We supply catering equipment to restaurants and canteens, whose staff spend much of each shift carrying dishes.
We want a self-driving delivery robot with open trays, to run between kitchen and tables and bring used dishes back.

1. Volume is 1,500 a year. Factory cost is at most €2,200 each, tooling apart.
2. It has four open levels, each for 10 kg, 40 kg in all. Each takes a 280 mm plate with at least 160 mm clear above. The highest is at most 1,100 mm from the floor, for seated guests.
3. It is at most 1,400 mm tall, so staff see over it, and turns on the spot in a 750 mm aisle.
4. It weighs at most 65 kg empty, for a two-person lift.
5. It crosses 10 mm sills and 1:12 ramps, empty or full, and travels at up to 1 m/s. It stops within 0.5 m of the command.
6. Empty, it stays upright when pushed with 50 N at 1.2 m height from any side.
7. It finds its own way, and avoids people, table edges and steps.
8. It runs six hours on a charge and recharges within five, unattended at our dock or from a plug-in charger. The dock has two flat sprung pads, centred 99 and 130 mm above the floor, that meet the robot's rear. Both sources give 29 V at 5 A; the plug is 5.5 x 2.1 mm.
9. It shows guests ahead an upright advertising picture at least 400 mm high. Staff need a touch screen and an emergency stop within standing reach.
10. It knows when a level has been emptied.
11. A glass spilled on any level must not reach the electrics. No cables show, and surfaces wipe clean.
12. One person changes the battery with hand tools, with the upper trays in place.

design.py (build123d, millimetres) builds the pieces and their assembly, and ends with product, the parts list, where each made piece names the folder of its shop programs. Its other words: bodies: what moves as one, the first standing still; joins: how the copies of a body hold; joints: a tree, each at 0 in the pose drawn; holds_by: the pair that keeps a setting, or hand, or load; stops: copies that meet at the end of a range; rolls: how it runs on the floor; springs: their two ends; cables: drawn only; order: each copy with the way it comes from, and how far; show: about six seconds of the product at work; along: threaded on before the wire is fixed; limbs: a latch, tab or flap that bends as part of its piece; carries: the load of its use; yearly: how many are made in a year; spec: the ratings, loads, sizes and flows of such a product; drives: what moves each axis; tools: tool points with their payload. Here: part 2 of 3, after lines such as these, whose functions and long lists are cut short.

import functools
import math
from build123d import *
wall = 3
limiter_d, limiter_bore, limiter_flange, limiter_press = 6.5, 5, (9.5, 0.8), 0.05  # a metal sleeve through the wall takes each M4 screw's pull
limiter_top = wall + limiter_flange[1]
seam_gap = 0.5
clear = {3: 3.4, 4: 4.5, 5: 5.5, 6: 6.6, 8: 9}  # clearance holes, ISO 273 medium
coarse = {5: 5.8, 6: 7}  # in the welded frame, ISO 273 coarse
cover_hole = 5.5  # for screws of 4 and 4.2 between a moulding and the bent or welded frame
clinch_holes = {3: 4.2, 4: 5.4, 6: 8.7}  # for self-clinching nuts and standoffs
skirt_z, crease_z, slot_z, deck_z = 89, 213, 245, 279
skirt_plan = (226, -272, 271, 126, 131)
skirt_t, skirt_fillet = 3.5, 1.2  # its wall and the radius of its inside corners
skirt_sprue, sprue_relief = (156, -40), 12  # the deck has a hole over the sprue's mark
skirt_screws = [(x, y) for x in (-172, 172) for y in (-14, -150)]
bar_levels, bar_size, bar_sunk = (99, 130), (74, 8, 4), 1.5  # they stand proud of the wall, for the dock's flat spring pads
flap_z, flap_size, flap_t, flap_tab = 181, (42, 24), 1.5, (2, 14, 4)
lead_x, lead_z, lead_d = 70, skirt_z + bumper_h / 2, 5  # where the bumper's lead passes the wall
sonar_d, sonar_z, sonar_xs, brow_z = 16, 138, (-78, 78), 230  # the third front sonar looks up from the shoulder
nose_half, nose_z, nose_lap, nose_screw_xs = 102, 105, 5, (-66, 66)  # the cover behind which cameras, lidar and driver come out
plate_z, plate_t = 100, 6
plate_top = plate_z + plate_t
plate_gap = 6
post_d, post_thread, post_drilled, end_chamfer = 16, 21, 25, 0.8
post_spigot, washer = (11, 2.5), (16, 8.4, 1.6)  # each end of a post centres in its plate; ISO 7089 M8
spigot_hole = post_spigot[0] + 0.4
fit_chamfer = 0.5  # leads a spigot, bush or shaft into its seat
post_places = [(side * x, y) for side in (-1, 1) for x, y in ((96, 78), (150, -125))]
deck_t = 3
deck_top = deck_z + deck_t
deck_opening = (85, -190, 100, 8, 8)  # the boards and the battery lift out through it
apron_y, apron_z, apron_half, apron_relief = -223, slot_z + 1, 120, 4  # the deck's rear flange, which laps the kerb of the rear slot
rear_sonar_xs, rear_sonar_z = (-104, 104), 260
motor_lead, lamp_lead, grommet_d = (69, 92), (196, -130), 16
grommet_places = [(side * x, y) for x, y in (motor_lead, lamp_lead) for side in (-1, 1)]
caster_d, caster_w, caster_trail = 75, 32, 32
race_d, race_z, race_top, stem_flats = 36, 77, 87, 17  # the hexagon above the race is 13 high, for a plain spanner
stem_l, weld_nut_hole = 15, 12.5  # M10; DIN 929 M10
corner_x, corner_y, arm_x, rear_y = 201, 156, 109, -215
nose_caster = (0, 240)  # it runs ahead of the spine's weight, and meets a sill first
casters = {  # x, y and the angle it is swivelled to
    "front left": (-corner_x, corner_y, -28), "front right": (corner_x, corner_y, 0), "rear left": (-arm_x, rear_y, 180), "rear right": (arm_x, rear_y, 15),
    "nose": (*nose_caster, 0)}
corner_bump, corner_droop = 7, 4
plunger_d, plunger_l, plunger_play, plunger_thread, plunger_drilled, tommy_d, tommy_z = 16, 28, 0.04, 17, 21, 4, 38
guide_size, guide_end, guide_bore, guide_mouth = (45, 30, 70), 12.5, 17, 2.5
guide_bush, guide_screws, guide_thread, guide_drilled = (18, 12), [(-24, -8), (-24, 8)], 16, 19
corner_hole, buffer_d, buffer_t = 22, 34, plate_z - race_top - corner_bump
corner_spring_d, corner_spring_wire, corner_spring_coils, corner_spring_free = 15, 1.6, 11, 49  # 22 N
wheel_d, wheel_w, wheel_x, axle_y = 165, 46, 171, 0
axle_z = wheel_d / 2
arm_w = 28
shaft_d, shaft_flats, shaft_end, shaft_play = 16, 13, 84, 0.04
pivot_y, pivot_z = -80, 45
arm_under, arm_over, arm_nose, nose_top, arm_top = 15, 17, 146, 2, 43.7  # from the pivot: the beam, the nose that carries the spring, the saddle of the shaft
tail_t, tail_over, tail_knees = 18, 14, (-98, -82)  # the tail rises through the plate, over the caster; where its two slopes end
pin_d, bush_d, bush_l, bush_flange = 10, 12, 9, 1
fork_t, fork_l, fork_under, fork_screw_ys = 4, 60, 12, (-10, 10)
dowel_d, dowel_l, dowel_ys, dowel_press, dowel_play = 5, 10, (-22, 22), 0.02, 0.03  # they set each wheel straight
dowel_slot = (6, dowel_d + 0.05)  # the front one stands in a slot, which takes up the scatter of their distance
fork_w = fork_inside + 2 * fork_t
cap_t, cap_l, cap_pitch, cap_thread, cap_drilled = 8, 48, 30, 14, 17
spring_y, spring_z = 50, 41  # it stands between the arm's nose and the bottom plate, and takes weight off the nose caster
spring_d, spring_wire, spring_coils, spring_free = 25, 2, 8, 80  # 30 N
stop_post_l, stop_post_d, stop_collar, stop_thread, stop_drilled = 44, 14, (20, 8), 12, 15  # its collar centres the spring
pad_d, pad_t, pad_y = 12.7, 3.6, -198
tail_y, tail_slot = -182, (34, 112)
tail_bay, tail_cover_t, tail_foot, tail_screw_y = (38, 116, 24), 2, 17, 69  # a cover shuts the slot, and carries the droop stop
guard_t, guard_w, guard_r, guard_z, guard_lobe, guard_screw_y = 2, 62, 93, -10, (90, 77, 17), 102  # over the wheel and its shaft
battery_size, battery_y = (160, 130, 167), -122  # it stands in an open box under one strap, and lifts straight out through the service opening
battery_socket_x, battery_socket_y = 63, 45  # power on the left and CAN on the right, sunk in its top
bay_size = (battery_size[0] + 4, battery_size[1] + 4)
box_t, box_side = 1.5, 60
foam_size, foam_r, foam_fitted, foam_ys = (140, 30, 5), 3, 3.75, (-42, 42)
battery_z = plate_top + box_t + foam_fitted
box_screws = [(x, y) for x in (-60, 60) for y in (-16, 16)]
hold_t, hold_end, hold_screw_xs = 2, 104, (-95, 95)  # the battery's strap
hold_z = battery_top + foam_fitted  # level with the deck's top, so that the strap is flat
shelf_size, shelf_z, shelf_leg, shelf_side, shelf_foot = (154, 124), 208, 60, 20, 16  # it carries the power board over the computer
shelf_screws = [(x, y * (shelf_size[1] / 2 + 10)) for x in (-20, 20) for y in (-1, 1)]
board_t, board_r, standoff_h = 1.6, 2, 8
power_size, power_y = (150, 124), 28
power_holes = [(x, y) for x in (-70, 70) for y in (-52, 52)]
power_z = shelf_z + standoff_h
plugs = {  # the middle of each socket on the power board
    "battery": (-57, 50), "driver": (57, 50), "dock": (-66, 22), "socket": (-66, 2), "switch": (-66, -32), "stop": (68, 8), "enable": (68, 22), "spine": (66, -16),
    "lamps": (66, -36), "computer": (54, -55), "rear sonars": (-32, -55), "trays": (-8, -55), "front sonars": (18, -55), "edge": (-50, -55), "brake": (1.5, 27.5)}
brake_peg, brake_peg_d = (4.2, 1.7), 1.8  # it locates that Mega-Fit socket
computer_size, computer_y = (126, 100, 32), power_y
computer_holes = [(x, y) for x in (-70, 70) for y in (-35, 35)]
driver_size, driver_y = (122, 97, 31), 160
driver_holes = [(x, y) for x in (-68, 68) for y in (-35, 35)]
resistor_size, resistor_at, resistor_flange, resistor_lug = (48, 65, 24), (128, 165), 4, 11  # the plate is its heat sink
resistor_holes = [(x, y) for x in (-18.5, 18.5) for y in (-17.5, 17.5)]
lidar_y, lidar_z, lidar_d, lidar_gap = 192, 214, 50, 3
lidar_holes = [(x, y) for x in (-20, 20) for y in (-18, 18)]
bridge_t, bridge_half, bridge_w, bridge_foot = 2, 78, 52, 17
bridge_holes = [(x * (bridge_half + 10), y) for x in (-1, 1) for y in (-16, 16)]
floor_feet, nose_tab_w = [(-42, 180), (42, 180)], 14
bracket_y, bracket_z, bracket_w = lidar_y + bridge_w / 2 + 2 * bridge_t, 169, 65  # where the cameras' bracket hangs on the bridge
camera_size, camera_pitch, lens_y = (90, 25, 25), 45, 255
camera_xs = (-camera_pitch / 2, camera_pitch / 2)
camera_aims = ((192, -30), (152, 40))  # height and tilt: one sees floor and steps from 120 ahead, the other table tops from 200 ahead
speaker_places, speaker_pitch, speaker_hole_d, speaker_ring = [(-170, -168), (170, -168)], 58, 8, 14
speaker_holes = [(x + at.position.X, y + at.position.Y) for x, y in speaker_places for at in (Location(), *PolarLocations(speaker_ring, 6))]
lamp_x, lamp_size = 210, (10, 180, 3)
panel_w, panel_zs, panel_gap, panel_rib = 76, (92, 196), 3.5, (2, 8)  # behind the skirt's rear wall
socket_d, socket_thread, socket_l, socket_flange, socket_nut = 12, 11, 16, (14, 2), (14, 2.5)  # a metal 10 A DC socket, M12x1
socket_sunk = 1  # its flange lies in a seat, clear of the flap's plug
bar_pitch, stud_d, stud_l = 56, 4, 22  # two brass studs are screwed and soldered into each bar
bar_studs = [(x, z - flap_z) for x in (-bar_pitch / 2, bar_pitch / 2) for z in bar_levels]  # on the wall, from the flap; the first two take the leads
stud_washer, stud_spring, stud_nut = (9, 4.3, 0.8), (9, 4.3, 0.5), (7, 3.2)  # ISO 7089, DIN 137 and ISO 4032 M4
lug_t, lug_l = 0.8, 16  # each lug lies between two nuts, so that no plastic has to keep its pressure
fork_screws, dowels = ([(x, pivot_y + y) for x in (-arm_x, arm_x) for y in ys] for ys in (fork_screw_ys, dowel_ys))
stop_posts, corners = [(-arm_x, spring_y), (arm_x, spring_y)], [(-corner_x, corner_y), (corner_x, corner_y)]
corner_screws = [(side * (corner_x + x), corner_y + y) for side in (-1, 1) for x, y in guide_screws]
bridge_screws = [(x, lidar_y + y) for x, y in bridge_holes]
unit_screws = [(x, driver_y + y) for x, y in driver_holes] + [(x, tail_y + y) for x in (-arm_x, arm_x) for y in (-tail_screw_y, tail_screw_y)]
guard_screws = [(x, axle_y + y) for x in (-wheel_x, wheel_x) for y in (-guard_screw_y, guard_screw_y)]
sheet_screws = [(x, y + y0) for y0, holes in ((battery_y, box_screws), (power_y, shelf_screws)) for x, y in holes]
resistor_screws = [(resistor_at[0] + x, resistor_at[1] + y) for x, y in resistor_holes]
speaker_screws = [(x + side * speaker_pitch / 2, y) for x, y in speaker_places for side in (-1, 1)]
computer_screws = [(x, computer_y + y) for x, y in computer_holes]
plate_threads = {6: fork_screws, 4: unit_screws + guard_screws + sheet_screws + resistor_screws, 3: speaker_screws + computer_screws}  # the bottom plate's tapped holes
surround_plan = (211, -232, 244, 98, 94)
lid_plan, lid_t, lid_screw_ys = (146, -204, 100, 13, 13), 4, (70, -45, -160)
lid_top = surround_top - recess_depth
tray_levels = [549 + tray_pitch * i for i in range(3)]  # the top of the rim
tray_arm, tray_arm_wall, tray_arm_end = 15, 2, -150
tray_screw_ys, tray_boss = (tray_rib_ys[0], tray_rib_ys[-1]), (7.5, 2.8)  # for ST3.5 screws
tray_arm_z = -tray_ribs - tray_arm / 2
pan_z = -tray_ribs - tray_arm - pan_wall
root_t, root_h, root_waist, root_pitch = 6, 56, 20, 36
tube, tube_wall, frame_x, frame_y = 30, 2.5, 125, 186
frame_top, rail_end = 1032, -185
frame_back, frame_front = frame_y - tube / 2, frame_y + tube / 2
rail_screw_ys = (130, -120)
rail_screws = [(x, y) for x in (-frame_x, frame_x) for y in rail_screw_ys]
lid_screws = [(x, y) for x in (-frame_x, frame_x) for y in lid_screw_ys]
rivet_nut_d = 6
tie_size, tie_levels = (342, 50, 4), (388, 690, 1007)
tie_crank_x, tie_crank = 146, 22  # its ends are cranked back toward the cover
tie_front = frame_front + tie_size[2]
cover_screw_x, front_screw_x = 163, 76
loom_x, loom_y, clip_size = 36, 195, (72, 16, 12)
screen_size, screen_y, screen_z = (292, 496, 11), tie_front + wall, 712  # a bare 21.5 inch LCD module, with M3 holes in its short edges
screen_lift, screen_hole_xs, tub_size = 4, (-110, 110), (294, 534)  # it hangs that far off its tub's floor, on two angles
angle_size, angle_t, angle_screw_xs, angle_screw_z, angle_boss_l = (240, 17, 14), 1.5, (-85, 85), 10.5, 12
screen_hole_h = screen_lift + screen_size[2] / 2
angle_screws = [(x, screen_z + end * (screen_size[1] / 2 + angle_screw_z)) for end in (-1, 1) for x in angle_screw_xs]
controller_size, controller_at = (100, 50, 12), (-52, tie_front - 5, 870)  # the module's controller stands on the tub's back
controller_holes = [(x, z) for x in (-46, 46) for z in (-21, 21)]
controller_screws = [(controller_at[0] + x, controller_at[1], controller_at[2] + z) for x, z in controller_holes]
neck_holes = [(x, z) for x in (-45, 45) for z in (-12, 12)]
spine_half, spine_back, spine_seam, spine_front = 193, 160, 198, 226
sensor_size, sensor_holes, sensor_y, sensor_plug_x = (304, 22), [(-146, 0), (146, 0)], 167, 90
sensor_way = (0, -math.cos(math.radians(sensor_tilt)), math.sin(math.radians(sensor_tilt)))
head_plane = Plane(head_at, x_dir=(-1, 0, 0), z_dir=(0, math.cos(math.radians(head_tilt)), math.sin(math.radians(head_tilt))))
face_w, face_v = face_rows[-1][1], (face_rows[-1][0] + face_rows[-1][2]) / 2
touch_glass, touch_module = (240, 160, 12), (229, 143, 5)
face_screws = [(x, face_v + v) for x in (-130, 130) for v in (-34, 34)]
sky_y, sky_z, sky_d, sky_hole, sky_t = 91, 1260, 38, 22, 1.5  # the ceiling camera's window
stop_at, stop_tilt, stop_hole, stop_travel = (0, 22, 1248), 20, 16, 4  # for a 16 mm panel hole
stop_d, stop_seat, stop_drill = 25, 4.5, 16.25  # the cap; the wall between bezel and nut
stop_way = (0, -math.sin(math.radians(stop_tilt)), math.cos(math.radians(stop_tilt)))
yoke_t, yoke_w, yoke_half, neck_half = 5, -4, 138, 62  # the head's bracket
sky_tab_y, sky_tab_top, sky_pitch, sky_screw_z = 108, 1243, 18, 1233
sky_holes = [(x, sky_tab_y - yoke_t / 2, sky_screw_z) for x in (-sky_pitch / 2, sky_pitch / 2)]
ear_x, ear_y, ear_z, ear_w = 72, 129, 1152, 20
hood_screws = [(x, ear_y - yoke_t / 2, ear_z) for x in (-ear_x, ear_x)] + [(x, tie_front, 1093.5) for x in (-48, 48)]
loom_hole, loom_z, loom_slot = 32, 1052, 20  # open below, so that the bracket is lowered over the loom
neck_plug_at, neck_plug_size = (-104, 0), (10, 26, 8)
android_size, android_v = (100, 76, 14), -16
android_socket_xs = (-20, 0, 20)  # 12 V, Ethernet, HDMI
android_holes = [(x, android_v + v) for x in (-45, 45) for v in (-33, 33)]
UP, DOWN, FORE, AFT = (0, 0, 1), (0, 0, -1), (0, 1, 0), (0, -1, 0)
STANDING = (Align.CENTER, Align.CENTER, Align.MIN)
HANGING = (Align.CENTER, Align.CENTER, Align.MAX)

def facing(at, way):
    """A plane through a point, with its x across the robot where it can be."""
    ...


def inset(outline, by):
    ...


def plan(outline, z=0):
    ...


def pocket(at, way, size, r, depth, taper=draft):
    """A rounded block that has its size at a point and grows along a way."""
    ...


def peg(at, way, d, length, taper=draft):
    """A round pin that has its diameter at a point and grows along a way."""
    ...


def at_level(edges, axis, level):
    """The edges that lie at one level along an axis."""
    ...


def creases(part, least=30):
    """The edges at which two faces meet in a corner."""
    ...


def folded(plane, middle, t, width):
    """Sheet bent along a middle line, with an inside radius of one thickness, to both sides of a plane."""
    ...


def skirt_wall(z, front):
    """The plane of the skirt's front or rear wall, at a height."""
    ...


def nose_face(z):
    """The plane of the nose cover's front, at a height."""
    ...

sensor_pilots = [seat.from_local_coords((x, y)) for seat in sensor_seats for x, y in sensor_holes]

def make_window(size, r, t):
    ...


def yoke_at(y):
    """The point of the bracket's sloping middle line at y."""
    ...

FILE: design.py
@functools.cache
def make_head_bracket():
    neck_y, slope = tie_front + yoke_t / 2, head_plane.offset(yoke_w)
    ear_v = slope.to_local_coords(Vector(0, *yoke_at(ear_y))).Y
    with BuildPart() as p:
        add(folded(Plane.YZ, [(neck_y, tie_levels[-1] - 22), yoke_at(neck_y), yoke_at(neck_y - 30)], yoke_t, 2 * neck_half))
        add(folded(Plane.YZ, [yoke_at(sky_tab_y + 20), yoke_at(sky_tab_y), (sky_tab_y, sky_tab_top)], yoke_t, 34))
        with BuildSketch(slope):
            with Locations((0, -11)):
                RectangleRounded(2 * yoke_half, 122, 12)
            with Locations(*[(x, ear_v - 27) for x in (-ear_x, ear_x)]):  # the two ears are folded out of these
                RectangleRounded(ear_w + 2 * yoke_t + 2, 68, 2, mode=Mode.SUBTRACT)
        extrude(amount=-yoke_t)
        for x in (-ear_x, ear_x):
            add(folded(Plane.YZ.offset(x), [yoke_at(ear_y - 8), yoke_at(ear_y), (ear_y, ear_z - 8)], yoke_t, ear_w))
        add([peg((0, tie_front, loom_z), FORE, loom_hole, yoke_t, 0), pocket((0, tie_front, loom_z - 40), FORE, (loom_slot, 80), 1, yoke_t, 0)], mode=Mode.SUBTRACT)
        add([peg(tip, FORE, cover_hole, yoke_t, 0) for tip in hood_screws], mode=Mode.SUBTRACT)
        add([peg((x, tie_front, tie_levels[-1] + z), FORE, clear[4], yoke_t, 0) for x, z in neck_holes], mode=Mode.SUBTRACT)
        add([peg(at, FORE, clear[3], yoke_t, 0) for at in sky_holes], mode=Mode.SUBTRACT)
        with BuildSketch(slope):
            with Locations(*face_screws):
                Circle(4 / 2)
            with Locations(*android_holes):
                Circle(3 / 2)
        extrude(amount=-yoke_t, mode=Mode.SUBTRACT)
    return p.part



def make_bottom_plate():  # the edges of its underside are broken 0.4
    with BuildPart() as p:
        with BuildSketch(Plane.XY.offset(plate_z)):
            add(plan(inset(skirt_plan, plate_gap)))
            with Locations((0, skirt_plan[1] + plate_gap)):
                RectangleRounded(panel_w + 6, 44, 3, mode=Mode.SUBTRACT)
            with Locations((lead_x, skirt_plan[2] - plate_gap)):
                RectangleRounded(14, 24, 4, mode=Mode.SUBTRACT)
            for side in (-1, 1):  # room for a wheel and its shaft
                with Locations((side * wheel_x, axle_y)):
                    RectangleRounded(wheel_w + 10, wheel_d + 13, 6, mode=Mode.SUBTRACT)
                with Locations((side * (wheel_x - shaft_end + 38), axle_y)):
                    RectangleRounded(80, cap_l + 20, 6, mode=Mode.SUBTRACT)
                with Locations((side * arm_x, tail_y)):
                    RectangleRounded(*tail_slot, 3, mode=Mode.SUBTRACT)
            for d, places in ((grommet_d, grommet_places), (weld_nut_hole, [nose_caster]), (corner_hole, corners), (clear[6], corner_screws), (spigot_hole, post_places),
                              (speaker_hole_d, speaker_holes), (clear[5], stop_posts), (clear[4], bridge_screws), (dowel_d - dowel_press, dowels), *plate_threads.items()):
                with Locations(*places):
                    Circle(d / 2, mode=Mode.SUBTRACT)
        extrude(amount=plate_t)
    return p.part


deck_plan = inset(surround_plan, wall + 1.5)
deck_nuts = rail_screws + [(x, battery_y) for x in hold_screw_xs]


def make_deck():  # the edges of its underside are broken 0.4
    rear = apron_y + 2 * deck_t
    with BuildPart() as p:
        with BuildSketch(Plane.XY.offset(deck_z)):
            add(plan(deck_plan))
            add(plan(deck_opening), mode=Mode.SUBTRACT)
            with Locations((0, rear - 17)):
                RectangleRounded(2 * (apron_half + apron_relief), 40, 1.5, mode=Mode.SUBTRACT)
            for d, places in ((spigot_hole, post_places), (cover_hole, skirt_screws), (clinch_holes[6], deck_nuts), (sprue_relief, [skirt_sprue])):
                with Locations(*places):
                    Circle(d / 2, mode=Mode.SUBTRACT)
        extrude(amount=deck_t)
        add(folded(Plane.YZ, [(rear + 10, deck_z + deck_t / 2), (apron_y + deck_t / 2, deck_z + deck_t / 2), (apron_y + deck_t / 2, apron_z)], deck_t, 2 * apron_half))
        with BuildSketch(facing((0, apron_y, rear_sonar_z), AFT)):
            Rectangle(19.2, 12.9)  # cut-out of a KCD1 size rocker switch
            with Locations(*[(x, 0) for x in rear_sonar_xs]):
                Circle(sonar_d / 2)
        extrude(amount=-deck_t, mode=Mode.SUBTRACT)
    return p.part


def make_post():  # z = 0 is its lower shoulder
    length, (d, high) = deck_z - plate_top, post_spigot
    with BuildPart() as p:
        Cylinder(post_d / 2, length, align=STANDING)
        with Locations((0, 0, -high)):
            Cylinder(d / 2, length + 2 * high, align=STANDING)
        ends = p.edges().filter_by(GeomType.CIRCLE).sort_by(Axis.Z)
        chamfer([ends[0], ends[-1]], fit_chamfer)
        with Locations(facing((0, 0, -high), DOWN), facing((0, 0, length + high), UP)):
            Hole(8 / 2, post_thread)
            Hole(6.8 / 2, post_drilled)
    return p.part


def make_battery_box():  # open at the top
    half, length = (bay_size[0] + box_t) / 2, (bay_size[1] + box_t) / 2
    with BuildPart() as p:
        add(folded(Plane.YZ, [(-length, box_side), (-length, box_t / 2), (length, box_t / 2), (length, box_side)], box_t, bay_size[0] - 8))
        add(folded(Plane.XZ, [(-half, box_side), (-half, box_t / 2), (half, box_t / 2), (half, box_side)], box_t, bay_size[1] - 8))
        with Locations(*box_screws):
            Hole(clear[4] / 2)
    return p.part


def make_battery_strap():  # z = 0 lies on the deck
    with BuildPart() as p:
        add(make_window((2 * hold_end, foam_size[1]), foam_r, hold_t))
        with Locations(*[(x, 0) for x in hold_screw_xs]):
            Hole(clear[6] / 2)
    return p.part


def hood(size, t, leg, side, foot):
    """A roof over a room of this size, with a leg and a foot at each end, and a flap down each side."""
    half, length, top = (size[0] + t) / 2, (size[1] + t) / 2, size[2] + t / 2
    end = size[1] / 2 + foot
    with BuildPart() as p:
        add(folded(Plane.YZ, [(-end, t / 2), (-length, t / 2), (-length, top), (length, top), (length, t / 2), (end, t / 2)], t, leg))
        add(folded(Plane.XZ, [(-half, top - side), (-half, top), (half, top), (half, top - side)], t, size[1] - 4 * t))
    return p.part


def make_board_shelf():
    with BuildPart() as p:
        add(hood((*shelf_size, shelf_z - plate_top), box_t, shelf_leg, shelf_side, shelf_foot))
        for d, places in ((clear[4], shelf_screws), (clinch_holes[3], power_holes)):
            with Locations(*places):
                Hole(d / 2)
    return p.part


def make_tail_cover():
    with BuildPart() as p:
        add(hood(tail_bay, tail_cover_t, tail_bay[0] - 4 * tail_cover_t, tail_bay[2] + seam_gap, tail_foot))
        with Locations((0, -tail_screw_y), (0, tail_screw_y)):
            Hole(clear[4] / 2)
    return p.part


def make_battery_pad():
    return make_window(foam_size[:2], foam_r, foam_size[2])


def make_lidar_bridge():
    top, end, face = lidar_z - plate_top - bridge_t / 2, bridge_half + bridge_foot, bracket_y - lidar_y - bridge_t / 2
    with BuildPart() as p:
        add(folded(Plane.XZ, [(-end, bridge_t / 2), (-bridge_half, bridge_t / 2), (-bridge_half, top), (bridge_half, top), (bridge_half, bridge_t / 2), (end, bridge_t / 2)], bridge_t, bridge_w))
        for x, width in ((0, bracket_w), *((x, nose_tab_w) for x in nose_screw_xs)):  # for the cameras, and two springy tabs that draw the nose cover home
            add(folded(Plane.YZ.offset(x), [(0, top), (face, top), (face, bracket_z - plate_top - 10)], bridge_t, width))
        for d, places in ((clinch_holes[4], bridge_holes), (clear[3], lidar_holes)):
            with Locations(*places):
                Hole(d / 2)
        for d, xs in ((3, camera_xs), (4, nose_screw_xs)):
            add([peg((x, bracket_y - lidar_y, bracket_z - plate_top), AFT, clinch_holes[d], bridge_t, 0) for x in xs], mode=Mode.SUBTRACT)
    return p.part


def camera_seat(z, tilt):
    """The plane of a depth camera's back."""
    way = Vector(FORE).rotate(Axis.X, tilt)
    return facing(Vector(0, lens_y, z) - way * camera_size[2], way)


def make_camera_bracket():
    middle, wings = bracket_y + bridge_t / 2, []
    for z, tilt in camera_aims:
        at, along = camera_seat(z, tilt).offset(-bridge_t / 2).origin, Vector(UP).rotate(Axis.X, tilt)
        knee = at + along * (middle - at.Y) / along.Y
        wings.append([(q.Y, q.Z) for q in (knee, at + (at - knee).normalized() * 9)])
    with BuildPart() as p:
        add(folded(Plane.YZ, wings[0][::-1] + wings[1], bridge_t, bracket_w))
        for seat in [camera_seat(*aim) for aim in camera_aims] + [facing((0, bracket_y + bridge_t, bracket_z), FORE)]:
            add([peg(seat.from_local_coords((x, 0)), -seat.z_dir, clear[3], bridge_t, 0) for x in camera_xs], mode=Mode.SUBTRACT)
    return p.part


def make_charging_panel():  # origin on the socket's axis; z = 0 is the face toward the skirt
    low, high = (z - flap_z for z in panel_zs)
    with BuildPart() as p:
        add(pocket((0, (low + high) / 2, 0), DOWN, (panel_w, high - low), 4, wall, 0))
        add([peg((x, y, panel_gap), DOWN, 10, panel_gap) for x, y in bar_studs])
        add([pocket((x, (low + high) / 2, -wall - panel_rib[1]), UP, (panel_rib[0], high - low - 4), 0.5, panel_rib[1]) for x in (-14, 14)])
        for d, places in ((clear[stud_d], bar_studs), (socket_d + 0.2, [(0, 0)])):
            add([peg((x, y, -wall), UP, d, panel_gap + wall) for x, y in places], mode=Mode.SUBTRACT)
        add(peg((0, 0, -socket_sunk), UP, socket_flange[0] + 0.5, socket_sunk), mode=Mode.SUBTRACT)
    return p.part


def guard_body(under=0):
    """Its corners have half the wall as their inside radius."""
    below, (reach, width, high) = 2 if under else 0, guard_lobe
    with BuildPart() as p:
        with BuildSketch(Plane.YZ), Locations((0, guard_z)):
            Circle(guard_r - under)
        extrude(amount=guard_w, both=True)
        with BuildSketch(Plane.XY.offset(-below)):
            Rectangle(guard_w - 2 * under, 3 * guard_r)
        extrude(amount=guard_r, taper=1.5, mode=Mode.INTERSECT)
        fillet(p.edges().filter_by(GeomType.ELLIPSE), 1.5 * guard_t - under)
        with BuildPart():
            with BuildSketch(Plane.XY.offset(-below)), Locations((-reach / 2, 0)):
                RectangleRounded(reach - 2 * under, width - 2 * under, 8 - under)
            lobe = extrude(amount=high - under + below, taper=1.5)
            fillet(lobe.edges().group_by(Axis.Z)[-1], 1.5 * guard_t - under)
        fillet([e for e in creases(p.part) if e.center().Z > 0], guard_t / 2 + under)
    return p.part


def make_wheel_guard():  # origin on the plate, over the wheel's middle; +x is outboard
    with BuildPart() as p:
        add([guard_body(), make_window((guard_w - 20, 2 * guard_screw_y + 16), 6, guard_t)])
        fillet([e for e in at_level(p.edges(), Axis.Z, guard_t) if guard_r - 2 < abs(e.center().Y) < guard_r], guard_t / 2)
        add(guard_body(guard_t), mode=Mode.SUBTRACT)
        add([peg((0, y, wall), DOWN, 12, wall) for y in (-guard_screw_y, guard_screw_y)])
        with Locations((0, -guard_screw_y), (0, guard_screw_y)):
            Hole((limiter_d - limiter_press) / 2)
    return p.part


def make_charging_bar():
    with BuildPart() as p:
        add(make_window(bar_size[:2], 2, bar_size[2]))
        with Locations(*[(x, 0) for x in (-bar_pitch / 2, bar_pitch / 2)]):
            Hole(stud_d / 2)
    return p.part


# Suspension, about the arm's pivot

notch_y, notch_z, notch_w = axle_y - pivot_y, axle_z - pivot_z - shaft_flats / 2, shaft_d + shaft_play
seat_y, seat_z, seat_d = spring_y - pivot_y, spring_z - pivot_z, spring_d + 0.6
cap_ys = [notch_y + y for y in (-cap_pitch / 2, cap_pitch / 2)]


stem_y, tail_z = rear_y - pivot_y, plate_z - pivot_z
tail_end, tail_top = stem_y - tail_over, tail_z + tail_t
saddle_ys = (notch_y - cap_l / 2, notch_y + cap_l / 2)
over_slope, under_slope = [(-10, arm_over), (tail_knees[1], tail_top)], [(tail_knees[0], tail_z), (-12, -arm_under)]


def arm_outline():
    rear, front = saddle_ys
    with BuildSketch() as s:
        Polygon((arm_nose, -arm_under), (arm_nose, nose_top), (front + 4, nose_top), (front, arm_top), (rear, arm_top), (rear - 10, arm_over),
                *over_slope, (tail_end, tail_top), (tail_end, tail_z), *under_slope, align=None)
        fillet([v for v in s.vertices() if abs(v.Y - arm_top) > 1 and tail_end + 1 < v.X < arm_nose - 1], 9)
    return s.sketch


def make_swing_arm():
    with BuildPart() as p:
        extrude(Plane.YZ * arm_outline(), amount=arm_w / 2, both=True)
        add(peg((-arm_w / 2, 0, 0), (1, 0, 0), bush_d, arm_w, 0), mode=Mode.SUBTRACT)
        chamfer([e for e in p.edges().filter_by(GeomType.CIRCLE) if abs(e.radius - bush_d / 2) < 0.01], fit_chamfer)
        with Locations((0, notch_y, notch_z)):  # the motor's shaft lies here on its flat
            Box(arm_w, notch_w, 20, align=STANDING, mode=Mode.SUBTRACT)
        chamfer([e for e in p.edges().filter_by(Axis.X) if abs(e.center().Y - notch_y) < notch_w and abs(e.center().Z - arm_top) < 0.01], fit_chamfer)
        add(peg((0, seat_y, seat_z), UP, seat_d, arm_over, 0), mode=Mode.SUBTRACT)
        with Locations(*[(0, y, arm_top) for y in cap_ys]):
            Hole(6 / 2, cap_thread)
            Hole(5 / 2, cap_drilled)
        with Locations((0, stem_y)):
            Hole(10 / 2)
    return p.part


def make_axle_cap():
    with BuildPart() as p:
        add(make_window((arm_w, cap_l), 3, cap_t))
        with Locations(*[(0, y) for y in (-cap_pitch / 2, cap_pitch / 2)]):
            Hole(clear[6] / 2)
    return p.part


def make_pivot_fork():  # origin on the pivot
    half, top = (fork_w - fork_t) / 2, plate_z - pivot_z - fork_t / 2
    with BuildPart() as p:
        add(folded(Plane.XZ, [(-half, -fork_under), (-half, top), (half, top), (half, -fork_under)], fork_t, fork_l))
        add(peg((-fork_w / 2, 0, 0), (1, 0, 0), pin_d, fork_w, 0), mode=Mode.SUBTRACT)
        for d, ys in ((clear[6], fork_screw_ys), (dowel_d + dowel_play, dowel_ys[:1])):
            with Locations(*[(0, y) for y in ys]):
                Hole(d / 2)
        with BuildSketch(Plane.XY.offset(top)), Locations((0, dowel_ys[1])):
            SlotOverall(*dowel_slot, rotation=90)
        extrude(amount=fork_t, both=True, mode=Mode.SUBTRACT)
    return p.part


pin_play, pin_head, pin_groove, pin_tail = 0.04, (14, 2), (8, 1.1), 2.5
pin_grip = fork_w + 0.5
pin_l = pin_grip + pin_groove[1] + pin_tail


def clip_groove(z):
    """For a DIN 6799 8 clip."""
    return ring(pin_d, pin_groove[0], z, z + pin_groove[1])


def make_pivot_pin():  # z = 0 under the head
    with BuildPart() as p:
        Cylinder(pin_head[0] / 2, pin_head[1], align=HANGING)
        Cylinder((pin_d - pin_play) / 2, pin_l, align=STANDING)
        chamfer(p.edges().filter_by(GeomType.CIRCLE).sort_by(Axis.Z)[-1], end_chamfer)
        add(clip_groove(pin_grip), mode=Mode.SUBTRACT)
    return p.part


guide_top, guide_roof = plate_top + guide_size[2], guide_size[2] - bush_l
rod_grip = guide_top + bush_flange + corner_droop - plate_z
rod_l = rod_grip + pin_groove[1] + pin_tail
corner_spring_zs = (plate_z + plunger_l, plate_top + guide_roof)


def make_plunger():  # z = 0 lies on the caster's hexagon
    with BuildPart() as p:
        for d, length in ((plunger_d, plunger_l), (pin_d, rod_l)):
            Cylinder((d - plunger_play) / 2, length, align=STANDING)
            chamfer(p.edges().filter_by(GeomType.CIRCLE).sort_by(Axis.Z)[-1], end_chamfer)
        add(clip_groove(rod_grip), mode=Mode.SUBTRACT)
        with Locations(facing((0, 0, 0), DOWN)):
            Hole(10 / 2, plunger_thread)
            Hole(8.5 / 2, plunger_drilled)
        add(peg((-pin_d / 2, 0, tommy_z), (1, 0, 0), tommy_d, pin_d, 0), mode=Mode.SUBTRACT)  # a bar holds it while the caster is tightened
    return p.part


def make_caster_guide():  # origin on the plate, on the plunger's axis; +x is outboard
    with BuildPart() as p:
        with Locations((guide_end - guide_size[0] / 2, 0)):
            Box(*guide_size, align=STANDING)
        with Locations(facing((0, 0, 0), DOWN)):
            for d, depth in ((bush_d, guide_size[2]), (guide_bore, guide_roof), (guide_bush[0], guide_mouth + guide_bush[1])):
                Hole(d / 2, depth)
        chamfer(p.edges().filter_by(GeomType.CIRCLE).sort_by(Axis.Z)[0], guide_mouth)  # room for the caster's hexagon
        chamfer(p.edges().filter_by(GeomType.CIRCLE).sort_by(Axis.Z)[-1], fit_chamfer)
        with Locations(*[facing((x, y, 0), DOWN) for x, y in guide_screws]):
            Hole(6 / 2, guide_thread)
            Hole(5 / 2, guide_drilled)
    return p.part


def make_stop_post():  # it hangs under the plate from z = 0, and carries a rubber stop
    with BuildPart() as p:
        Cylinder(stop_post_d / 2, stop_post_l, align=HANGING)
        Cylinder(stop_collar[0] / 2, stop_collar[1], align=HANGING)
        with Locations((0, 0, -stop_collar[1])):
            Cone(stop_post_d / 2, stop_collar[0] / 2, stop_collar[0] - stop_post_d, align=HANGING)
        Hole(5 / 2, stop_thread)
        Hole(4.2 / 2, stop_drilled)
    return p.part


def ring(outside, bore, z0, z1):
    with BuildPart() as p:
        with BuildSketch(Plane.XY.offset(z0)):
            Circle(outside / 2)
            if bore:
                Circle(bore / 2, mode=Mode.SUBTRACT)
        extrude(amount=z1 - z0)
    return p.part


def make_spring():
    return ring(spring_d, spring_d - 2 * spring_wire, 0, plate_z - spring_z)


def make_corner_spring():
    return ring(corner_spring_d, corner_spring_d - 2 * corner_spring_wire, 0, corner_spring_zs[1] - corner_spring_zs[0])


# Spine frame: tubes along their own z, mitred at z = 0

def square_tube(side, thick, start, end):
    with BuildPart() as p:
        with BuildSketch(Plane.XY.offset(start)):
            RectangleRounded(side, side, 1.5 * thick)
            RectangleRounded(side - 2 * thick, side - 2 * thick, 0.5 * thick, mode=Mode.SUBTRACT)
        extrude(amount=end - start)
    return p.part


corner_z = deck_top + tube / 2
upright_l, rail_l, tray_arm_l = frame_top - corner_z, frame_y - rail_end, frame_back - root_t - tray_arm_end
upright_holes = [z + tray_arm_z + dz - corner_z for z in tray_levels for dz in (-root_pitch / 2, root_pitch / 2)]
rail_holes, rail_nut_holes = [frame_y - y for y in rail_screw_ys], [frame_y - y for y in lid_screw_ys]
head_way = {5: 10, 6: 12}  # a screw's head passes the near wall and clamps the far one
tray_arm_holes = [frame_back - root_t - y for y in tray_screw_ys]


def mitred_tube(length, holes, d, near):
    """The short side of the mitre is -y. The screws of size d come from the side y = near."""
    with BuildPart() as p:
        add(square_tube(tube, tube_wall, -tube, length))
        split(bisect_by=facing((0, 0, 0), (0, 1, 1)))
        for z in holes:
            add([peg((0, -tube / 2, z), FORE, coarse[d], tube, 0), peg((0, 0, z), (0, near, 0), head_way[d], tube, 0)], mode=Mode.SUBTRACT)
    return p.part


def make_upright():
    return mitred_tube(upright_l, upright_holes, 5, 1)


def make_rail():
    with BuildPart() as p:
        add(mitred_tube(rail_l, rail_holes, 6, -1))
        add([peg((0, -tube / 2, z), FORE, rivet_nut_d, tube_wall, 0) for z in rail_nut_holes], mode=Mode.SUBTRACT)
    return p.part


tie_threads = [(-front_screw_x, 0), (front_screw_x, 0), *neck_holes]


def make_tie():
    span, width, t = tie_size
    half = [(tie_crank_x, t / 2), (tie_crank_x, t / 2 - tie_crank), (span / 2, t / 2 - tie_crank)]
    with BuildPart() as p:
        add(folded(Plane.XZ, [(-x, z) for x, z in half[::-1]] + half, t, width))
        for d, places in ((cover_hole, [(-cover_screw_x, 0), (cover_screw_x, 0)]), (4, tie_threads)):
            with Locations(*places):
                Hole(d / 2)
    return p.part


root_holes = [(x, y) for x in (-frame_x, frame_x) for y in (-root_pitch / 2, root_pitch / 2)]

def make_tray_root():
    with BuildPart() as p:
        with BuildSketch() as s:
            Rectangle(2 * frame_x, root_waist)
            with Locations((-frame_x, 0), (frame_x, 0)):
                Rectangle(tube, root_h)
            fillet(s.vertices(), 4)
            with Locations(*root_holes):
                Circle(5 / 2, mode=Mode.SUBTRACT)
        extrude(amount=root_t)
    return p.part


def make_tray_arm():
    with BuildPart() as p:
        add(square_tube(tray_arm, tray_arm_wall, 0, tray_arm_l))
        add([peg((0, -tray_arm / 2, z), FORE, clear[4], tray_arm, 0) for z in tray_arm_holes], mode=Mode.SUBTRACT)
    return p.part


# Circuit boards

def bare_board(size, holes):
    with BuildPart() as p:
        add(make_window(size, board_r, board_t))
        with Locations(*holes):
            Hole(3.2 / 2)
    return p.part


def make_power_board():
    with BuildPart() as p:
        add(bare_board(power_size, power_holes))
        with Locations(Vector(plugs["brake"]) + brake_peg):
            Hole(brake_peg_d / 2)
    return p.part


def make_sensor_board():
    return bare_board(sensor_size, sensor_holes)


# Bought hub motor, with z inboard from the wheel's middle

rim_d, magnet_d, stator_d, motor_bearing, motor_slots, motor_poles = 136, 126, 119, (17, 35, 10), 27, 30
shaft_shoulder = wheel_x - arm_x - arm_w / 2


def make_motor_shaft():
    with BuildPart() as p:
        add([ring(motor_bearing[0], 0, -16, shaft_shoulder), ring(shaft_d, 0, shaft_shoulder, shaft_end)])
        with Locations(*[(0, side * (shaft_flats / 2 + 5), shaft_shoulder) for side in (-1, 1)]):
            Box(20, 10, shaft_end, align=STANDING, mode=Mode.SUBTRACT)
        add(ring(8.5, 0, 0, shaft_end), mode=Mode.SUBTRACT)
    return p.part


@functools.cache
def make_motor_stator():
    with BuildPart() as p:
        with BuildSketch():
            Circle(stator_d / 2)
            Circle(36, mode=Mode.SUBTRACT)
            with PolarLocations(49.5, motor_slots):
                Rectangle(15, 5.6, mode=Mode.SUBTRACT)
            with PolarLocations(58, motor_slots):
                Rectangle(5, 2, mode=Mode.SUBTRACT)
        extrude(amount=11, both=True)
        add([ring(72, motor_bearing[0], -2.5, 2.5), ring(26, motor_bearing[0], -6.5, 6.5)])
    return p.part


def make_motor_winding():
    with BuildPart() as p:
        with BuildSketch():
            with PolarLocations(49.5, motor_slots):
                Rectangle(13, 5.4)
        extrude(amount=11, both=True)
        add([ring(113, 85, 11, 15.5), ring(113, 85, -15.5, -11)])
    return p.part


def make_motor_encoder():
    return ring(70, 44, 2.5, 4.1)


def make_motor_magnets():
    with BuildPart() as p:
        with BuildSketch():
            Circle(magnet_d / 2)
            Circle(stator_d / 2 + 0.6, mode=Mode.SUBTRACT)
            with PolarLocations(stator_d / 2 + 1, motor_poles):
                Rectangle(3.6, 0.8, mode=Mode.SUBTRACT)
        extrude(amount=11, both=True)
    return p.part


def make_motor_shell():
    with BuildPart() as p:
        add([ring(rim_d, magnet_d, -21, 21), ring(rim_d, 0, -21, -17), ring(42, motor_bearing[1], -17, -7)])
    return p.part


def make_motor_cover():
    with BuildPart() as p:
        add([ring(magnet_d, 28, 17, 21), ring(42, motor_bearing[1], 7, 17)])
    return p.part


def make_motor_bearing():  # rings and balls are one piece that turns on the shaft
    with BuildPart() as p:
        add(ring(motor_bearing[1], motor_bearing[0] + 0.06, 0, motor_bearing[2]))
        add([ring(30, 22, 0, 0.6), ring(30, 22, motor_bearing[2] - 0.6, motor_bearing[2])], mode=Mode.SUBTRACT)
    return p.part


def make_motor_seal():
    with BuildPart() as p:  # its lip is drawn as moulded, before the shaft spreads it
        add([ring(28.1, 20, 17, 21), ring(20, motor_bearing[0] - 1.2, 19.5, 21)])
    return p.part


def make_motor_tyre():
    with BuildPart() as p:
        add(ring(wheel_d, rim_d, -wheel_w / 2, wheel_w / 2))
        fillet([e for e in p.edges().filter_by(GeomType.CIRCLE) if e.radius > rim_d / 2 + 1], 14)
        add([ring(wheel_d + 1, wheel_d - 4, z - 1, z + 1) for z in (-5, 5)], mode=Mode.SUBTRACT)
    return p.part


# Bought caster: origin on the floor under the stem, the wheel trailing toward -y. Its ball races are drawn as plain gaps

def make_caster_stem():
    with BuildPart() as p:
        add([ring(10, 0, race_z - 1, plate_z + stem_l), ring(race_d, 0, race_top - 2.9, race_top), ring(18, 0, race_z - 3.5, race_z - 0.1)])
        with BuildSketch(Plane.XY.offset(race_top)):
            RegularPolygon(stem_flats / 2, 6, major_radius=False)
        extrude(amount=plate_z - race_top)
    return p.part


def caster_tread(play=0):
    with BuildPart() as p:
        Cylinder(caster_d / 2 + play, caster_w + play)
        fillet(p.edges().filter_by(GeomType.CIRCLE), 12)
    return p.part


def make_caster_fork():
    axle = Vector(-caster_trail, caster_d / 2)
    tail = axle + Vector(caster_d / 2 + 4, 0).rotate(Axis.Z, 140)  # where the hood ends over the wheel
    with BuildPart() as p:
        with BuildSketch(Plane.YZ):
            with BuildLine():
                Polyline(tail, axle + (-12, -6), axle + (0, -12), (16, 66), (16, race_z + 4), (-22, race_z + 4))
                ThreePointArc((-22, race_z + 4), (-46, race_z), tail)
            make_face()
        extrude(amount=caster_w / 2 + 3, both=True)
        fillet([e for e in p.edges() if abs(e.center().X) > caster_w / 2 and e.center().Z > race_z - 4 and e.center().Y < -22], 9)
        add(facing((0, axle.X, axle.Y), (1, 0, 0)) * caster_tread(1), mode=Mode.SUBTRACT)
        with Locations((0, 20, race_z)):
            Box(caster_w + 1, 70, 60, align=HANGING, mode=Mode.SUBTRACT)
        add([ring(race_d, 0, race_z, race_top - 3), peg((-caster_w / 2 - 4, axle.X, axle.Y), (1, 0, 0), 8, caster_w + 8, 0)])
        add(ring(10.1, 0, race_z, race_top), mode=Mode.SUBTRACT)
    return p.part


def make_caster_wheel():
    with BuildPart() as p:
        add(caster_tread())
        Hole(8.1 / 2)
    return p.part



def cased_unit(size, holes, hole_d):
    """A case on a base plate with four holes."""
    with BuildPart() as p:
        add([make_window(size[:2], 3, size[2]), make_window((2 * holes[-1][0] + 12, size[1]), 3, 2)])
        with Locations(*holes):
            Hole(hole_d / 2)
        with BuildSketch(Plane.XY.offset(size[2])):  # cooling grooves
            with GridLocations(8, 1, 11, 1):
                Rectangle(4, size[1] - 40)
        extrude(amount=-3, mode=Mode.SUBTRACT)
    return p.part


def make_servo_driver():
    return cased_unit(driver_size, driver_holes, clear[4])


def make_computer():
    return cased_unit(computer_size, computer_holes, clear[3])


def make_battery():
    with BuildPart() as p:
        add(make_window(battery_size[:2], 4, battery_size[2]))
        add([pocket((0, y, battery_size[2]), DOWN, (100, 26), 8, 16, 0) for y in (-36, 36)], mode=Mode.SUBTRACT)  # grips
        add([pocket((x, battery_socket_y, battery_size[2]), DOWN, (9, 16), 2, 8, 0) for x in (-battery_socket_x, battery_socket_x)], mode=Mode.SUBTRACT)
    return p.part


def make_brake_resistor():
    width, length, high = resistor_size
    with BuildPart() as p:
        add([make_window((width, length), 1, resistor_flange), make_window((26, length), 1, high)])
        add(peg((0, -length / 2 - resistor_lug, high / 2), FORE, 4, length + 2 * resistor_lug, 0))
        with Locations(*resistor_holes):
            Hole(clear[4] / 2)
    return p.part


def make_lidar():
    with BuildPart() as p:
        add([make_window((54, 52), 5, 25), ring(lidar_d, 0, 25, 56)])
        fillet(p.edges().sort_by(Axis.Z)[-1], 5)
        add([peg((x, y, 0), UP, 3, 7, 0) for x, y in lidar_holes], mode=Mode.SUBTRACT)
    return p.part


def make_depth_camera():
    with BuildPart() as p:
        add(make_window(camera_size[:2], 10, camera_size[2]))
        add([peg((x, 0, 0), UP, 3, 7, 0) for x in camera_xs], mode=Mode.SUBTRACT)
        add([peg((x, 0, camera_size[2]), DOWN, 9, 1, 0) for x in (-30, -10, 20, 32)], mode=Mode.SUBTRACT)
    return p.part


def make_ceiling_camera():  # z = 0 is its back, the lens looks along y
    with BuildPart() as p:
        add([make_window((28, 22), 3, 29), peg((0, 10, sky_tab_y - yoke_t / 2 - sky_y), FORE, 16, 10, 0)])
        add([peg((x, 0, 0), UP, 3, 7, 0) for x in (-sky_pitch / 2, sky_pitch / 2)], mode=Mode.SUBTRACT)
    return p.part


def make_sonar():
    with BuildPart() as p:
        add([ring(sonar_d + 0.6, 0, -18, 0), ring(sonar_d + 4, 0, 0, 1.5), peg((0, 0, -7), UP, sonar_d + 0.6, 2.6, 12)])  # sleeve, flange and barb
    return p.part


def make_speaker():
    with BuildPart() as p:
        add([make_window((48, 48), 6, 26), make_window((speaker_pitch + 10, 14), 4, 2)])
        add(ring(40, 0, 0, 4), mode=Mode.SUBTRACT)
        with Locations(*[(x, 0) for x in (-speaker_pitch / 2, speaker_pitch / 2)]):
            Hole(clear[3] / 2)
    return p.part


def make_floor_lamp():
    return make_window(lamp_size[:2], 1, lamp_size[2])


def make_screen():
    with BuildPart() as p:
        add(make_window(screen_size[:2], 2, screen_size[2]))
        add([peg((x, end * screen_size[1] / 2, screen_size[2] / 2), (0, -end, 0), 3, 5, 0) for x in screen_hole_xs for end in (-1, 1)], mode=Mode.SUBTRACT)
    return p.part


def make_screen_controller():
    with BuildPart() as p:
        add([bare_board(controller_size[:2], controller_holes), make_window((controller_size[0] - 20, controller_size[1] - 16), 1, controller_size[2])])
    return p.part


def make_touch_screen():  # z = 0 is the back of its glass
    with BuildPart() as p:
        add([make_window(touch_glass[:2], touch_glass[2], 1.1), pocket((0, 0, 0), DOWN, touch_module[:2], 1, touch_module[2], 0)])
    return p.part


def make_android_board():
    with BuildPart() as p:
        add(pocket((0, android_v, 4), UP, android_size[:2], 3, board_t, 0))
        add(pocket((0, android_v, 4), UP, (50, 44), 2, android_size[2] - 4, 0))
        add([pocket((x, android_v - 30, 4), UP, (15, 12), 1, 10, 0) for x in android_socket_xs])
        add([peg((x, v, 0), UP, 6, 4, 0) for x, v in android_holes])
        with Locations(*android_holes):
            Hole(3.2 / 2)
    return p.part


def make_stop_body():
    with BuildPart() as p:
        add([ring(stop_hole + 6, 0, 0, 2), ring(stop_hole, 0, -24, 0)])
        add([ring(8.1, 0, -8, 2), ring(11, 0, -16, -8)], mode=Mode.SUBTRACT)
    return p.part


def make_stop_cap():
    with BuildPart() as p:
        add([ring(stop_d, 0, 2 + stop_travel, 14), ring(8, 0, -8, 2 + stop_travel), ring(10.5, 0, -10, -8)])
        fillet(p.edges().sort_by(Axis.Z)[-1], 3)
    return p.part


def make_main_switch():
    with BuildPart() as p:
        Box(19, 12.7, 11, align=HANGING)
        with Locations((0, -3.5), (0, 3.5)):  # two poles
            Box(7.8, 4.8, 17, align=HANGING)
        Box(21, 15, 2, align=STANDING)
        with BuildSketch(Plane.XZ):
            Polygon((-8.3, 2), (8.3, 2), (8.3, 5.1), (-8.3, 3.1), align=None)
        extrude(amount=5, both=True)
    return p.part


def make_charging_socket():
    with BuildPart() as p:
        add([ring(socket_flange[0], 0, 0, socket_flange[1]), ring(socket_d, 0, -socket_thread, 0), ring(9, 0, -socket_l, -socket_thread)])
        add(ring(5.6, 2, -7, socket_flange[1]), mode=Mode.SUBTRACT)  # for a 5.5 x 2.1 plug
    return p.part


def make_bush():
    with BuildPart() as p:
        add([ring(bush_d + 0.08, pin_d + 0.04, -bush_l, 0), ring(18, pin_d + 0.04, 0, bush_flange)])
    return p.part


def make_guide_bush():
    return ring(guide_bush[0] + 0.08, plunger_d + 0.04, 0, guide_bush[1])


def make_caster_buffer():
    return ring(buffer_d, corner_hole, -buffer_t, 0)


def make_limiter():  # its knurl is drawn plain
    with BuildPart() as p:
        add([ring(limiter_d, limiter_bore, 0, wall), ring(limiter_flange[0], limiter_bore, wall, limiter_top)])
    return p.part


def make_ring_lug():  # its barrel points along y
    with BuildPart() as p:
        add([ring(8, stud_washer[1], 0, lug_t), pocket((0, 7, 0), UP, (4, 9), 0.5, lug_t, 0), peg((0, lug_l, 2), AFT, 4.2, 8, 0)])
    return p.part


def make_rubber_stop():
    return ring(pad_d, 0, -pad_t, 0)


def make_neck_plug():  # both halves, mated
    with BuildPart() as p:
        add(make_window(neck_plug_size[:2], 1, neck_plug_size[2]))
        add(pocket((0, 3, neck_plug_size[2]), UP, (4, 12), 0.5, 2, 0))  # latch
    return p.part


def make_loom_clip():
    with BuildPart() as p:
        Box(*clip_size, align=STANDING)
        with Locations((0, 0, frame_front - loom_y)):
            Box(clip_size[0] - 4, clip_size[1], 7, mode=Mode.SUBTRACT)
    return p.part


def make_grommet(hole, t):
    bore = hole - 5
    with BuildPart() as p:
        add([ring(hole, bore, 0, t), ring(hole + 1.4, bore, -2, 0), ring(hole + 4, bore, t, t + 2)])
        chamfer(p.edges().group_by(Axis.Z)[0].sort_by(SortBy.RADIUS)[-1], 1)
    return p.part


def make_neck_grommet():  # open toward +y, which is down
    with BuildPart() as p:
        add(make_grommet(loom_hole, yoke_t))
        with Locations((0, loom_hole / 2)):
            Box(loom_slot, loom_hole, 30, mode=Mode.SUBTRACT)
    return p.part


# Standard fasteners

screw_heads = {  # head diameter, head height, key
    "ISO4762": {3: (5.5, 3, 2.5), 4: (7, 4, 3), 5: (8.5, 5, 4), 6: (10, 6, 5), 8: (13, 8, 6)},
    "ISO7380": {3: (5.7, 1.65, 2), 4: (7.6, 2.2, 2.5), 5: (9.5, 2.75, 3), 6: (10.5, 3.3, 4)},
    "ISO10642": {4: (9, 2.5, 2.5)},
    "TAPPING": {2.9: (5.5, 2.4, 0), 3.5: (6.6, 2.9, 0), 4.2: (8, 3.5, 0)}}


def make_screw(standard, d, length):
    across, high, key = screw_heads[standard][d]
    with BuildPart() as p:
        Cylinder(d / 2, length, align=HANGING)
        chamfer(p.edges().sort_by(Axis.Z)[0], d * (0.1 if key else 0.35))
        if standard == "ISO10642":
            Cone(d / 2, across / 2, high, align=HANGING)
        else:
            Cylinder(across / 2, high, align=STANDING)
            fillet(p.edges().sort_by(Axis.Z)[-1], high * (0.1 if standard == "ISO4762" else 0.75))
        with BuildSketch(Plane.XY.offset(p.part.bounding_box().max.Z)):
            if key:
                RegularPolygon(key / 2, 6, major_radius=False)
            else:
                Rectangle(across / 2, d / 5)
                Rectangle(d / 5, across / 2)
        extrude(amount=-0.55 * high, mode=Mode.SUBTRACT)
    return p.part


def make_nut(d, flats, high):
    with BuildPart() as p:
        with BuildSketch():
            RegularPolygon(flats / 2, 6, major_radius=False)
            Circle(d / 2, mode=Mode.SUBTRACT)
        extrude(amount=high)
    return p.part


def make_lock_nut():
    with BuildPart() as p:
        add([make_nut(stud_d, *stud_nut), ring(5.6, stud_d, stud_nut[1], 5)])
    return p.part


def make_weld_nut():
    with BuildPart() as p:
        add([make_nut(10, 17, 8), ring(weld_nut_hole - 0.1, 10, -1.1, 0)])
    return p.part


def make_clinch_nut(d):
    across, high = {3: (6.3, 1.5), 4: (7.9, 2), 6: (11, 4)}[d]
    with BuildPart() as p:
        add([ring(across, d, 0, high), ring(clinch_holes[d], d, -0.9, 0)])
    return p.part


def make_rivet_nut():  # drawn without the bulge that setting gives it
    with BuildPart() as p:
        add([ring(rivet_nut_d + 1, 4.4, 0, 0.5), ring(rivet_nut_d, 4.4, -5, 0), ring(rivet_nut_d, 4, -10.5, -5)])
    return p.part


def make_dowel():
    with BuildPart() as p:
        Cylinder(dowel_d / 2, dowel_l, align=STANDING)
        chamfer(p.edges().filter_by(GeomType.CIRCLE), 0.5)
    return p.part


def make_washer(size):
    return ring(*size[:2], 0, size[2])


def make_bar_stud():
    return ring(stud_d, 0, 0, stud_l)


def make_standoff():
    return ring(clinch_holes[3], 3, 0, standoff_h)


def make_clip():
    with BuildPart() as p:
        add(ring(16, pin_groove[0], 0, 1))
        with Locations((0, 6, 0)):
            Box(7, 12, 3, mode=Mode.SUBTRACT)
    return p.part


# Each kind of screw: standard, size, and the point and way of each head
# All metric screws and the casters' stems have a dry nylon locking patch, which is no piece here
# No liquid thread locker is used, as it cracks ABS.

in_head = lambda x, v, w: (head_plane.from_local_coords((x, v, w)), head_plane.z_dir)
camera_seats = [camera_seat(*aim) for aim in camera_aims]
flap_place = skirt_wall(flap_z, False)
panel_place = flap_place.offset(-skirt_t - panel_gap)
limiter_seats = {  # the screws that hold a moulding
    "Guard screw": [((x, y, plate_top), UP) for x, y in guard_screws],
    "Nose screw": [((x, bracket_y, bracket_z), FORE) for x in nose_screw_xs],
    "Front cover screw": [((x, tie_front, z), FORE) for x in (-front_screw_x, front_screw_x) for z in tie_levels[::2]],
    "Head front screw": [in_head(x, v, yoke_w) for x, v in face_screws]}
post_ends = [((x, y, z), way) for z, way in ((plate_z, DOWN), (deck_top, UP)) for x, y in post_places]
screws = {
    "Cap screw": ("ISO4762", 6, 20, [((x, axle_y + y, axle_z + shaft_flats / 2 + cap_t), UP) for x in (-arm_x, arm_x) for y in (-cap_pitch / 2, cap_pitch / 2)]),
    "Fork screw": ("ISO7380", 6, 10, [((x, y, plate_z - fork_t), DOWN) for x, y in fork_screws]),
    "Stop post screw": ("ISO7380", 5, 16, [((x, y, plate_top), UP) for x, y in stop_posts]),
    "Guide screw": ("ISO7380", 6, 20, [((x, y, plate_z), DOWN) for x, y in corner_screws]),
    "Box screw": ("ISO7380", 4, 6, [((x, y, plate_top + box_t), UP) for x, y in sheet_screws]),
    "Strap screw": ("ISO7380", 6, 10, [((x, battery_y, deck_top + hold_t), UP) for x in hold_screw_xs]),
    "Resistor screw": ("ISO7380", 4, 10, [((x, y, plate_top + resistor_flange), UP) for x, y in resistor_screws]),
    "Bridge screw": ("ISO7380", 4, 12, [((x, y, plate_z), DOWN) for x, y in bridge_screws]),
    "Board screw": ("ISO7380", 3, 6, [((x, power_y + y, power_z + board_t), UP) for x, y in power_holes]),
    "Computer screw": ("ISO7380", 3, 8, [((x, y, plate_top + 2), UP) for x, y in computer_screws]),
    "Plate screw": ("ISO7380", 4, 8, [((x, y, plate_top + 2), UP) for x, y in unit_screws]),
    "Speaker screw": ("ISO7380", 3, 6, [((x, y, plate_top + 2), UP) for x, y in speaker_screws]),
    "Lidar screw": ("ISO7380", 3, 8, [((x, lidar_y + y, lidar_z - bridge_t), DOWN) for x, y in lidar_holes]),
    "Camera screw": ("ISO7380", 3, 8, [(seat.from_local_coords((x, 0, -bridge_t)), -seat.z_dir) for seat in camera_seats for x in camera_xs]),
    "Bracket screw": ("ISO7380", 3, 6, [((x, bracket_y + bridge_t, bracket_z), FORE) for x in camera_xs]),
    "Post screw": ("ISO4762", 8, 20, [(Vector(at) + Vector(way) * washer[2], way) for at, way in post_ends]),
    "Skirt screw": ("TAPPING", 4.2, 16, [((x, y, deck_top), UP) for x, y in skirt_screws]),
    "Rail screw": ("ISO4762", 6, 10, [((x, y, deck_top + tube_wall), UP) for x, y in rail_screws]),
    "Lid screw": ("ISO10642", 4, 25, [((x, y, lid_top), UP) for x, y in lid_screws]),
    "Root screw": ("ISO4762", 5, 8, [((x, frame_back + tube_wall, z + tray_arm_z + dz), FORE) for z in tray_levels for x, dz in root_holes]),
    "Sensor screw": ("TAPPING", 2.9, 6.5, [(at - Vector(sensor_way) * board_t, -Vector(sensor_way)) for at in sensor_pilots]),
    "Back cover screw": ("TAPPING", 4.2, 16, [((x, tie_front - tie_crank, z), FORE) for x in (-cover_screw_x, cover_screw_x) for z in tie_levels]),
    "Tray screw": ("TAPPING", 3.5, 25, [((x, y, z + pan_z), DOWN) for z in tray_levels for x in (-frame_x, frame_x) for y in tray_screw_ys]),
    "Screen screw": ("ISO7380", 3, 5, [((x, screen_y + screen_hole_h, screen_z + way[2] * (screen_size[1] / 2 + angle_t)), way) for way in (DOWN, UP) for x in screen_hole_xs]),
    "Angle screw": ("TAPPING", 4.2, 16, [((x, screen_y + angle_t, z), FORE) for x, z in angle_screws]),
    "Controller screw": ("TAPPING", 2.9, 6.5, [((x, y - board_t, z), AFT) for x, y, z in controller_screws]),
    "Neck screw": ("ISO7380", 4, 10, [((x, tie_front + yoke_t, tie_levels[-1] + z), FORE) for x, z in neck_holes]),
    "Head back screw": ("TAPPING", 4.2, 16, [((x, y + yoke_t, z), FORE) for x, y, z in hood_screws]),
    "Android screw": ("ISO7380", 3, 10, [in_head(x, v, yoke_w + 4 + board_t) for x, v in android_holes]),
    "Ceiling camera screw": ("ISO7380", 3, 10, [((x, y + yoke_t, z), FORE) for x, y, z in sky_holes]),
    **{name: ("ISO7380", 4, 10, [(Vector(at) + Vector(way) * limiter_top, way) for at, way in seats]) for name, seats in limiter_seats.items()},
}


def put(at, way=UP):
    return facing(at, way).location


def screwed(name):
    *size, heads = screws[name]
    screw = make_screw(*size)
    return [put(at, way) * screw for at, way in heads]


def at_each(places, piece):
    return [place * piece for place in places]


sides = {"left": -1, "right": 1}
hubs = [put((side * wheel_x, axle_y, axle_z), (-side, 0, 0)) for side in sides.values()]
pivots = [Pos(side * arm_x, pivot_y, pivot_z) for side in sides.values()]
pins = [put((side * (arm_x - fork_w / 2), pivot_y, pivot_z), (side, 0, 0)) for side in sides.values()]
outboard = [Rot(0, 0, 90 - 90 * side) for side in sides.values()]
studs = [panel_place.location * put((x, y, -wall), DOWN) for x, y in bar_studs]  # each at the panel's inner face
lug_z = stud_washer[2] + stud_nut[1]
lugs = [stud * Pos(0, 0, lug_z) * Rot(0, 0, 180) for stud in studs[:2]]
swivels = [Pos(x, y) * Rot(0, 0, angle) for x, y, angle in casters.values()]
caster_axles = [swivel * put((0, -caster_trail, caster_d / 2), (1, 0, 0)) for swivel in swivels]
stop_place = put(stop_at, stop_way)
glass_seat, touch_seat = put((0, spine_front - 1, screen_z), FORE), head_plane.location * Pos(0, face_v, face_w - 1)
front_sonars = [nose_face(sonar_z).origin + Vector(x, 0.4, 0) for x in sonar_xs]

if __name__ == "__main__":
    assembly = Compound(children=[
        make_bottom_plate(),  # Bottom plate-1
        *at_each([Pos(x, y, plate_z) for x, y in grommet_places], make_grommet(grommet_d, plate_t)),  # Grommet
        *at_each([Pos(x, axle_y, plate_z - lamp_size[2]) for x in (-lamp_x, lamp_x)], make_floor_lamp()),  # Floor lamp
        *at_each([Pos(x, y, plate_top - dowel_l) for x, y in dowels], make_dowel()),  # Dowel
        *at_each(pivots, make_pivot_fork()),  # Pivot fork
        *at_each([Pos(x, y, plate_z) for x, y in stop_posts], make_stop_post()),  # Stop post
        *at_each([Pos(x, y, plate_z - stop_post_l) for x, y in stop_posts], make_rubber_stop()),  # Bump stop
        *at_each([Pos(x, tail_y, plate_top) for x in (-arm_x, arm_x)], make_tail_cover()),  # Tail cover
        *at_each([Pos(x, pad_y, plate_top + tail_bay[2]) for x in (-arm_x, arm_x)], make_rubber_stop()),  # Droop stop
        *at_each(pivots, make_swing_arm()),  # Swing arm
        *at_each([pivot * put((side * arm_w / 2, 0, 0), (side, 0, 0)) for pivot in pivots for side in (-1, 1)] + [Pos(x, y, guide_top) for x, y in corners], make_bush()),  # Bush
        *at_each(pins, make_pivot_pin()),  # Pivot pin
        *at_each([pin * Pos(0, 0, pin_grip + 0.05) * Rot(0, 0, 90) for pin in pins] + [Pos(x, y, plate_z + rod_grip + 0.05) for x, y in corners], make_clip()),  # Pin clip
        *at_each([Pos(x, axle_y, axle_z + shaft_flats / 2) for x in (-arm_x, arm_x)], make_axle_cap()),  # Axle cap
        *at_each(hubs, make_motor_shaft()),  # Motor shaft
        *at_each(hubs, make_motor_stator()),  # Motor stator
        *at_each(hubs, make_motor_winding()),  # Motor winding
        *at_each(hubs, make_motor_encoder()),  # Motor encoder
        *at_each(hubs, make_motor_magnets()),  # Motor magnets
        *at_each(hubs, make_motor_shell()),  # Motor shell
        *at_each(hubs, make_motor_cover()),  # Motor cover
        *at_each([hub * Pos(0, 0, z) for hub in hubs for z in (-17, 7)], make_motor_bearing()),  # Motor bearing
        *at_each(hubs, make_motor_seal()),  # Motor seal
        *at_each(hubs, make_motor_tyre()),  # Tyre
        *at_each([Pos(x, spring_y, spring_z) for x in (-arm_x, arm_x)], make_spring()),  # Spring
        *at_each([Pos(side * wheel_x, axle_y, plate_top) * turn for side, turn in zip(sides.values(), outboard)], make_wheel_guard()),  # Wheel guard
        *at_each([Pos(x, y, plate_top) * turn for (x, y), turn in zip(corners, outboard)], make_caster_guide()),  # Caster guide
        *at_each([Pos(x, y, plate_top + guide_mouth) for x, y in corners], make_guide_bush()),  # Guide bush
        *at_each([Pos(x, y, plate_z) for x, y in corners], make_plunger()),  # Plunger
        *at_each([Pos(x, y, corner_spring_zs[0]) for x, y in corners], make_corner_spring()),  # Corner spring
        *at_each([Pos(x, y, plate_z) for x, y in corners], make_caster_buffer()),  # Caster buffer
        *at_each([Pos(x, y) for x, y, _ in casters.values()], make_caster_stem()),  # Caster stem
        *at_each(swivels, make_caster_fork()),  # Caster fork
        *at_each(caster_axles, make_caster_wheel()),  # Caster wheel
        Pos(*nose_caster, plate_top) * make_weld_nut(),  # Weld nut-1
        Pos(0, battery_y, plate_top) * make_battery_box(),  # Battery box-1
        *at_each([Pos(0, battery_y + y, plate_top + box_t) for y in foam_ys] + [Pos(0, battery_y, hold_z - foam_size[2])], make_battery_pad()),  # Battery pad
        Pos(0, battery_y, battery_z) * make_battery(),  # Battery-1
        Pos(0, battery_y, deck_top) * make_battery_strap(),  # Battery strap-1
        Pos(0, power_y, plate_top) * make_board_shelf(),  # Board shelf-1
        *at_each([Pos(x, power_y + y, shelf_z) for x, y in power_holes], make_standoff()),  # Standoff
        Pos(0, power_y, power_z) * make_power_board(),  # Power board-1
        Pos(0, computer_y, plate_top) * make_computer(),  # Computer-1
        Pos(*resistor_at, plate_top) * make_brake_resistor(),  # Brake resistor-1
        Pos(0, driver_y, plate_top) * make_servo_driver(),  # Servo driver-1
        *at_each([Pos(x, y, plate_top) for x, y in speaker_places], make_speaker()),  # Speaker
        Pos(0, lidar_y, plate_top) * make_lidar_bridge(),  # Lidar bridge-1
        Pos(0, lidar_y, lidar_z) * make_lidar(),  # Lidar-1
        *at_each([put((x, bracket_y - bridge_t, bracket_z), AFT) for x in camera_xs], make_clinch_nut(3)),  # Bracket nut
        *at_each([Pos(x, y, plate_top + bridge_t) for x, y in bridge_screws] + [put((x, bracket_y - bridge_t, bracket_z), AFT) for x in nose_screw_xs], make_clinch_nut(4)),  # Bridge nut
        make_camera_bracket(),  # Camera bracket-1
        *at_each([seat.location for seat in camera_seats], make_depth_camera()),  # Depth camera
        panel_place.location * make_charging_panel(),  # Charging panel-1
        *at_each([flap_place.location * Pos(0, z - flap_z, -bar_sunk) for z in bar_levels], make_charging_bar()),  # Charging bar
        *at_each([flap_place.location * put((x, y, bar_size[2] - bar_sunk), DOWN) for x, y in bar_studs], make_bar_stud()),  # Bar stud
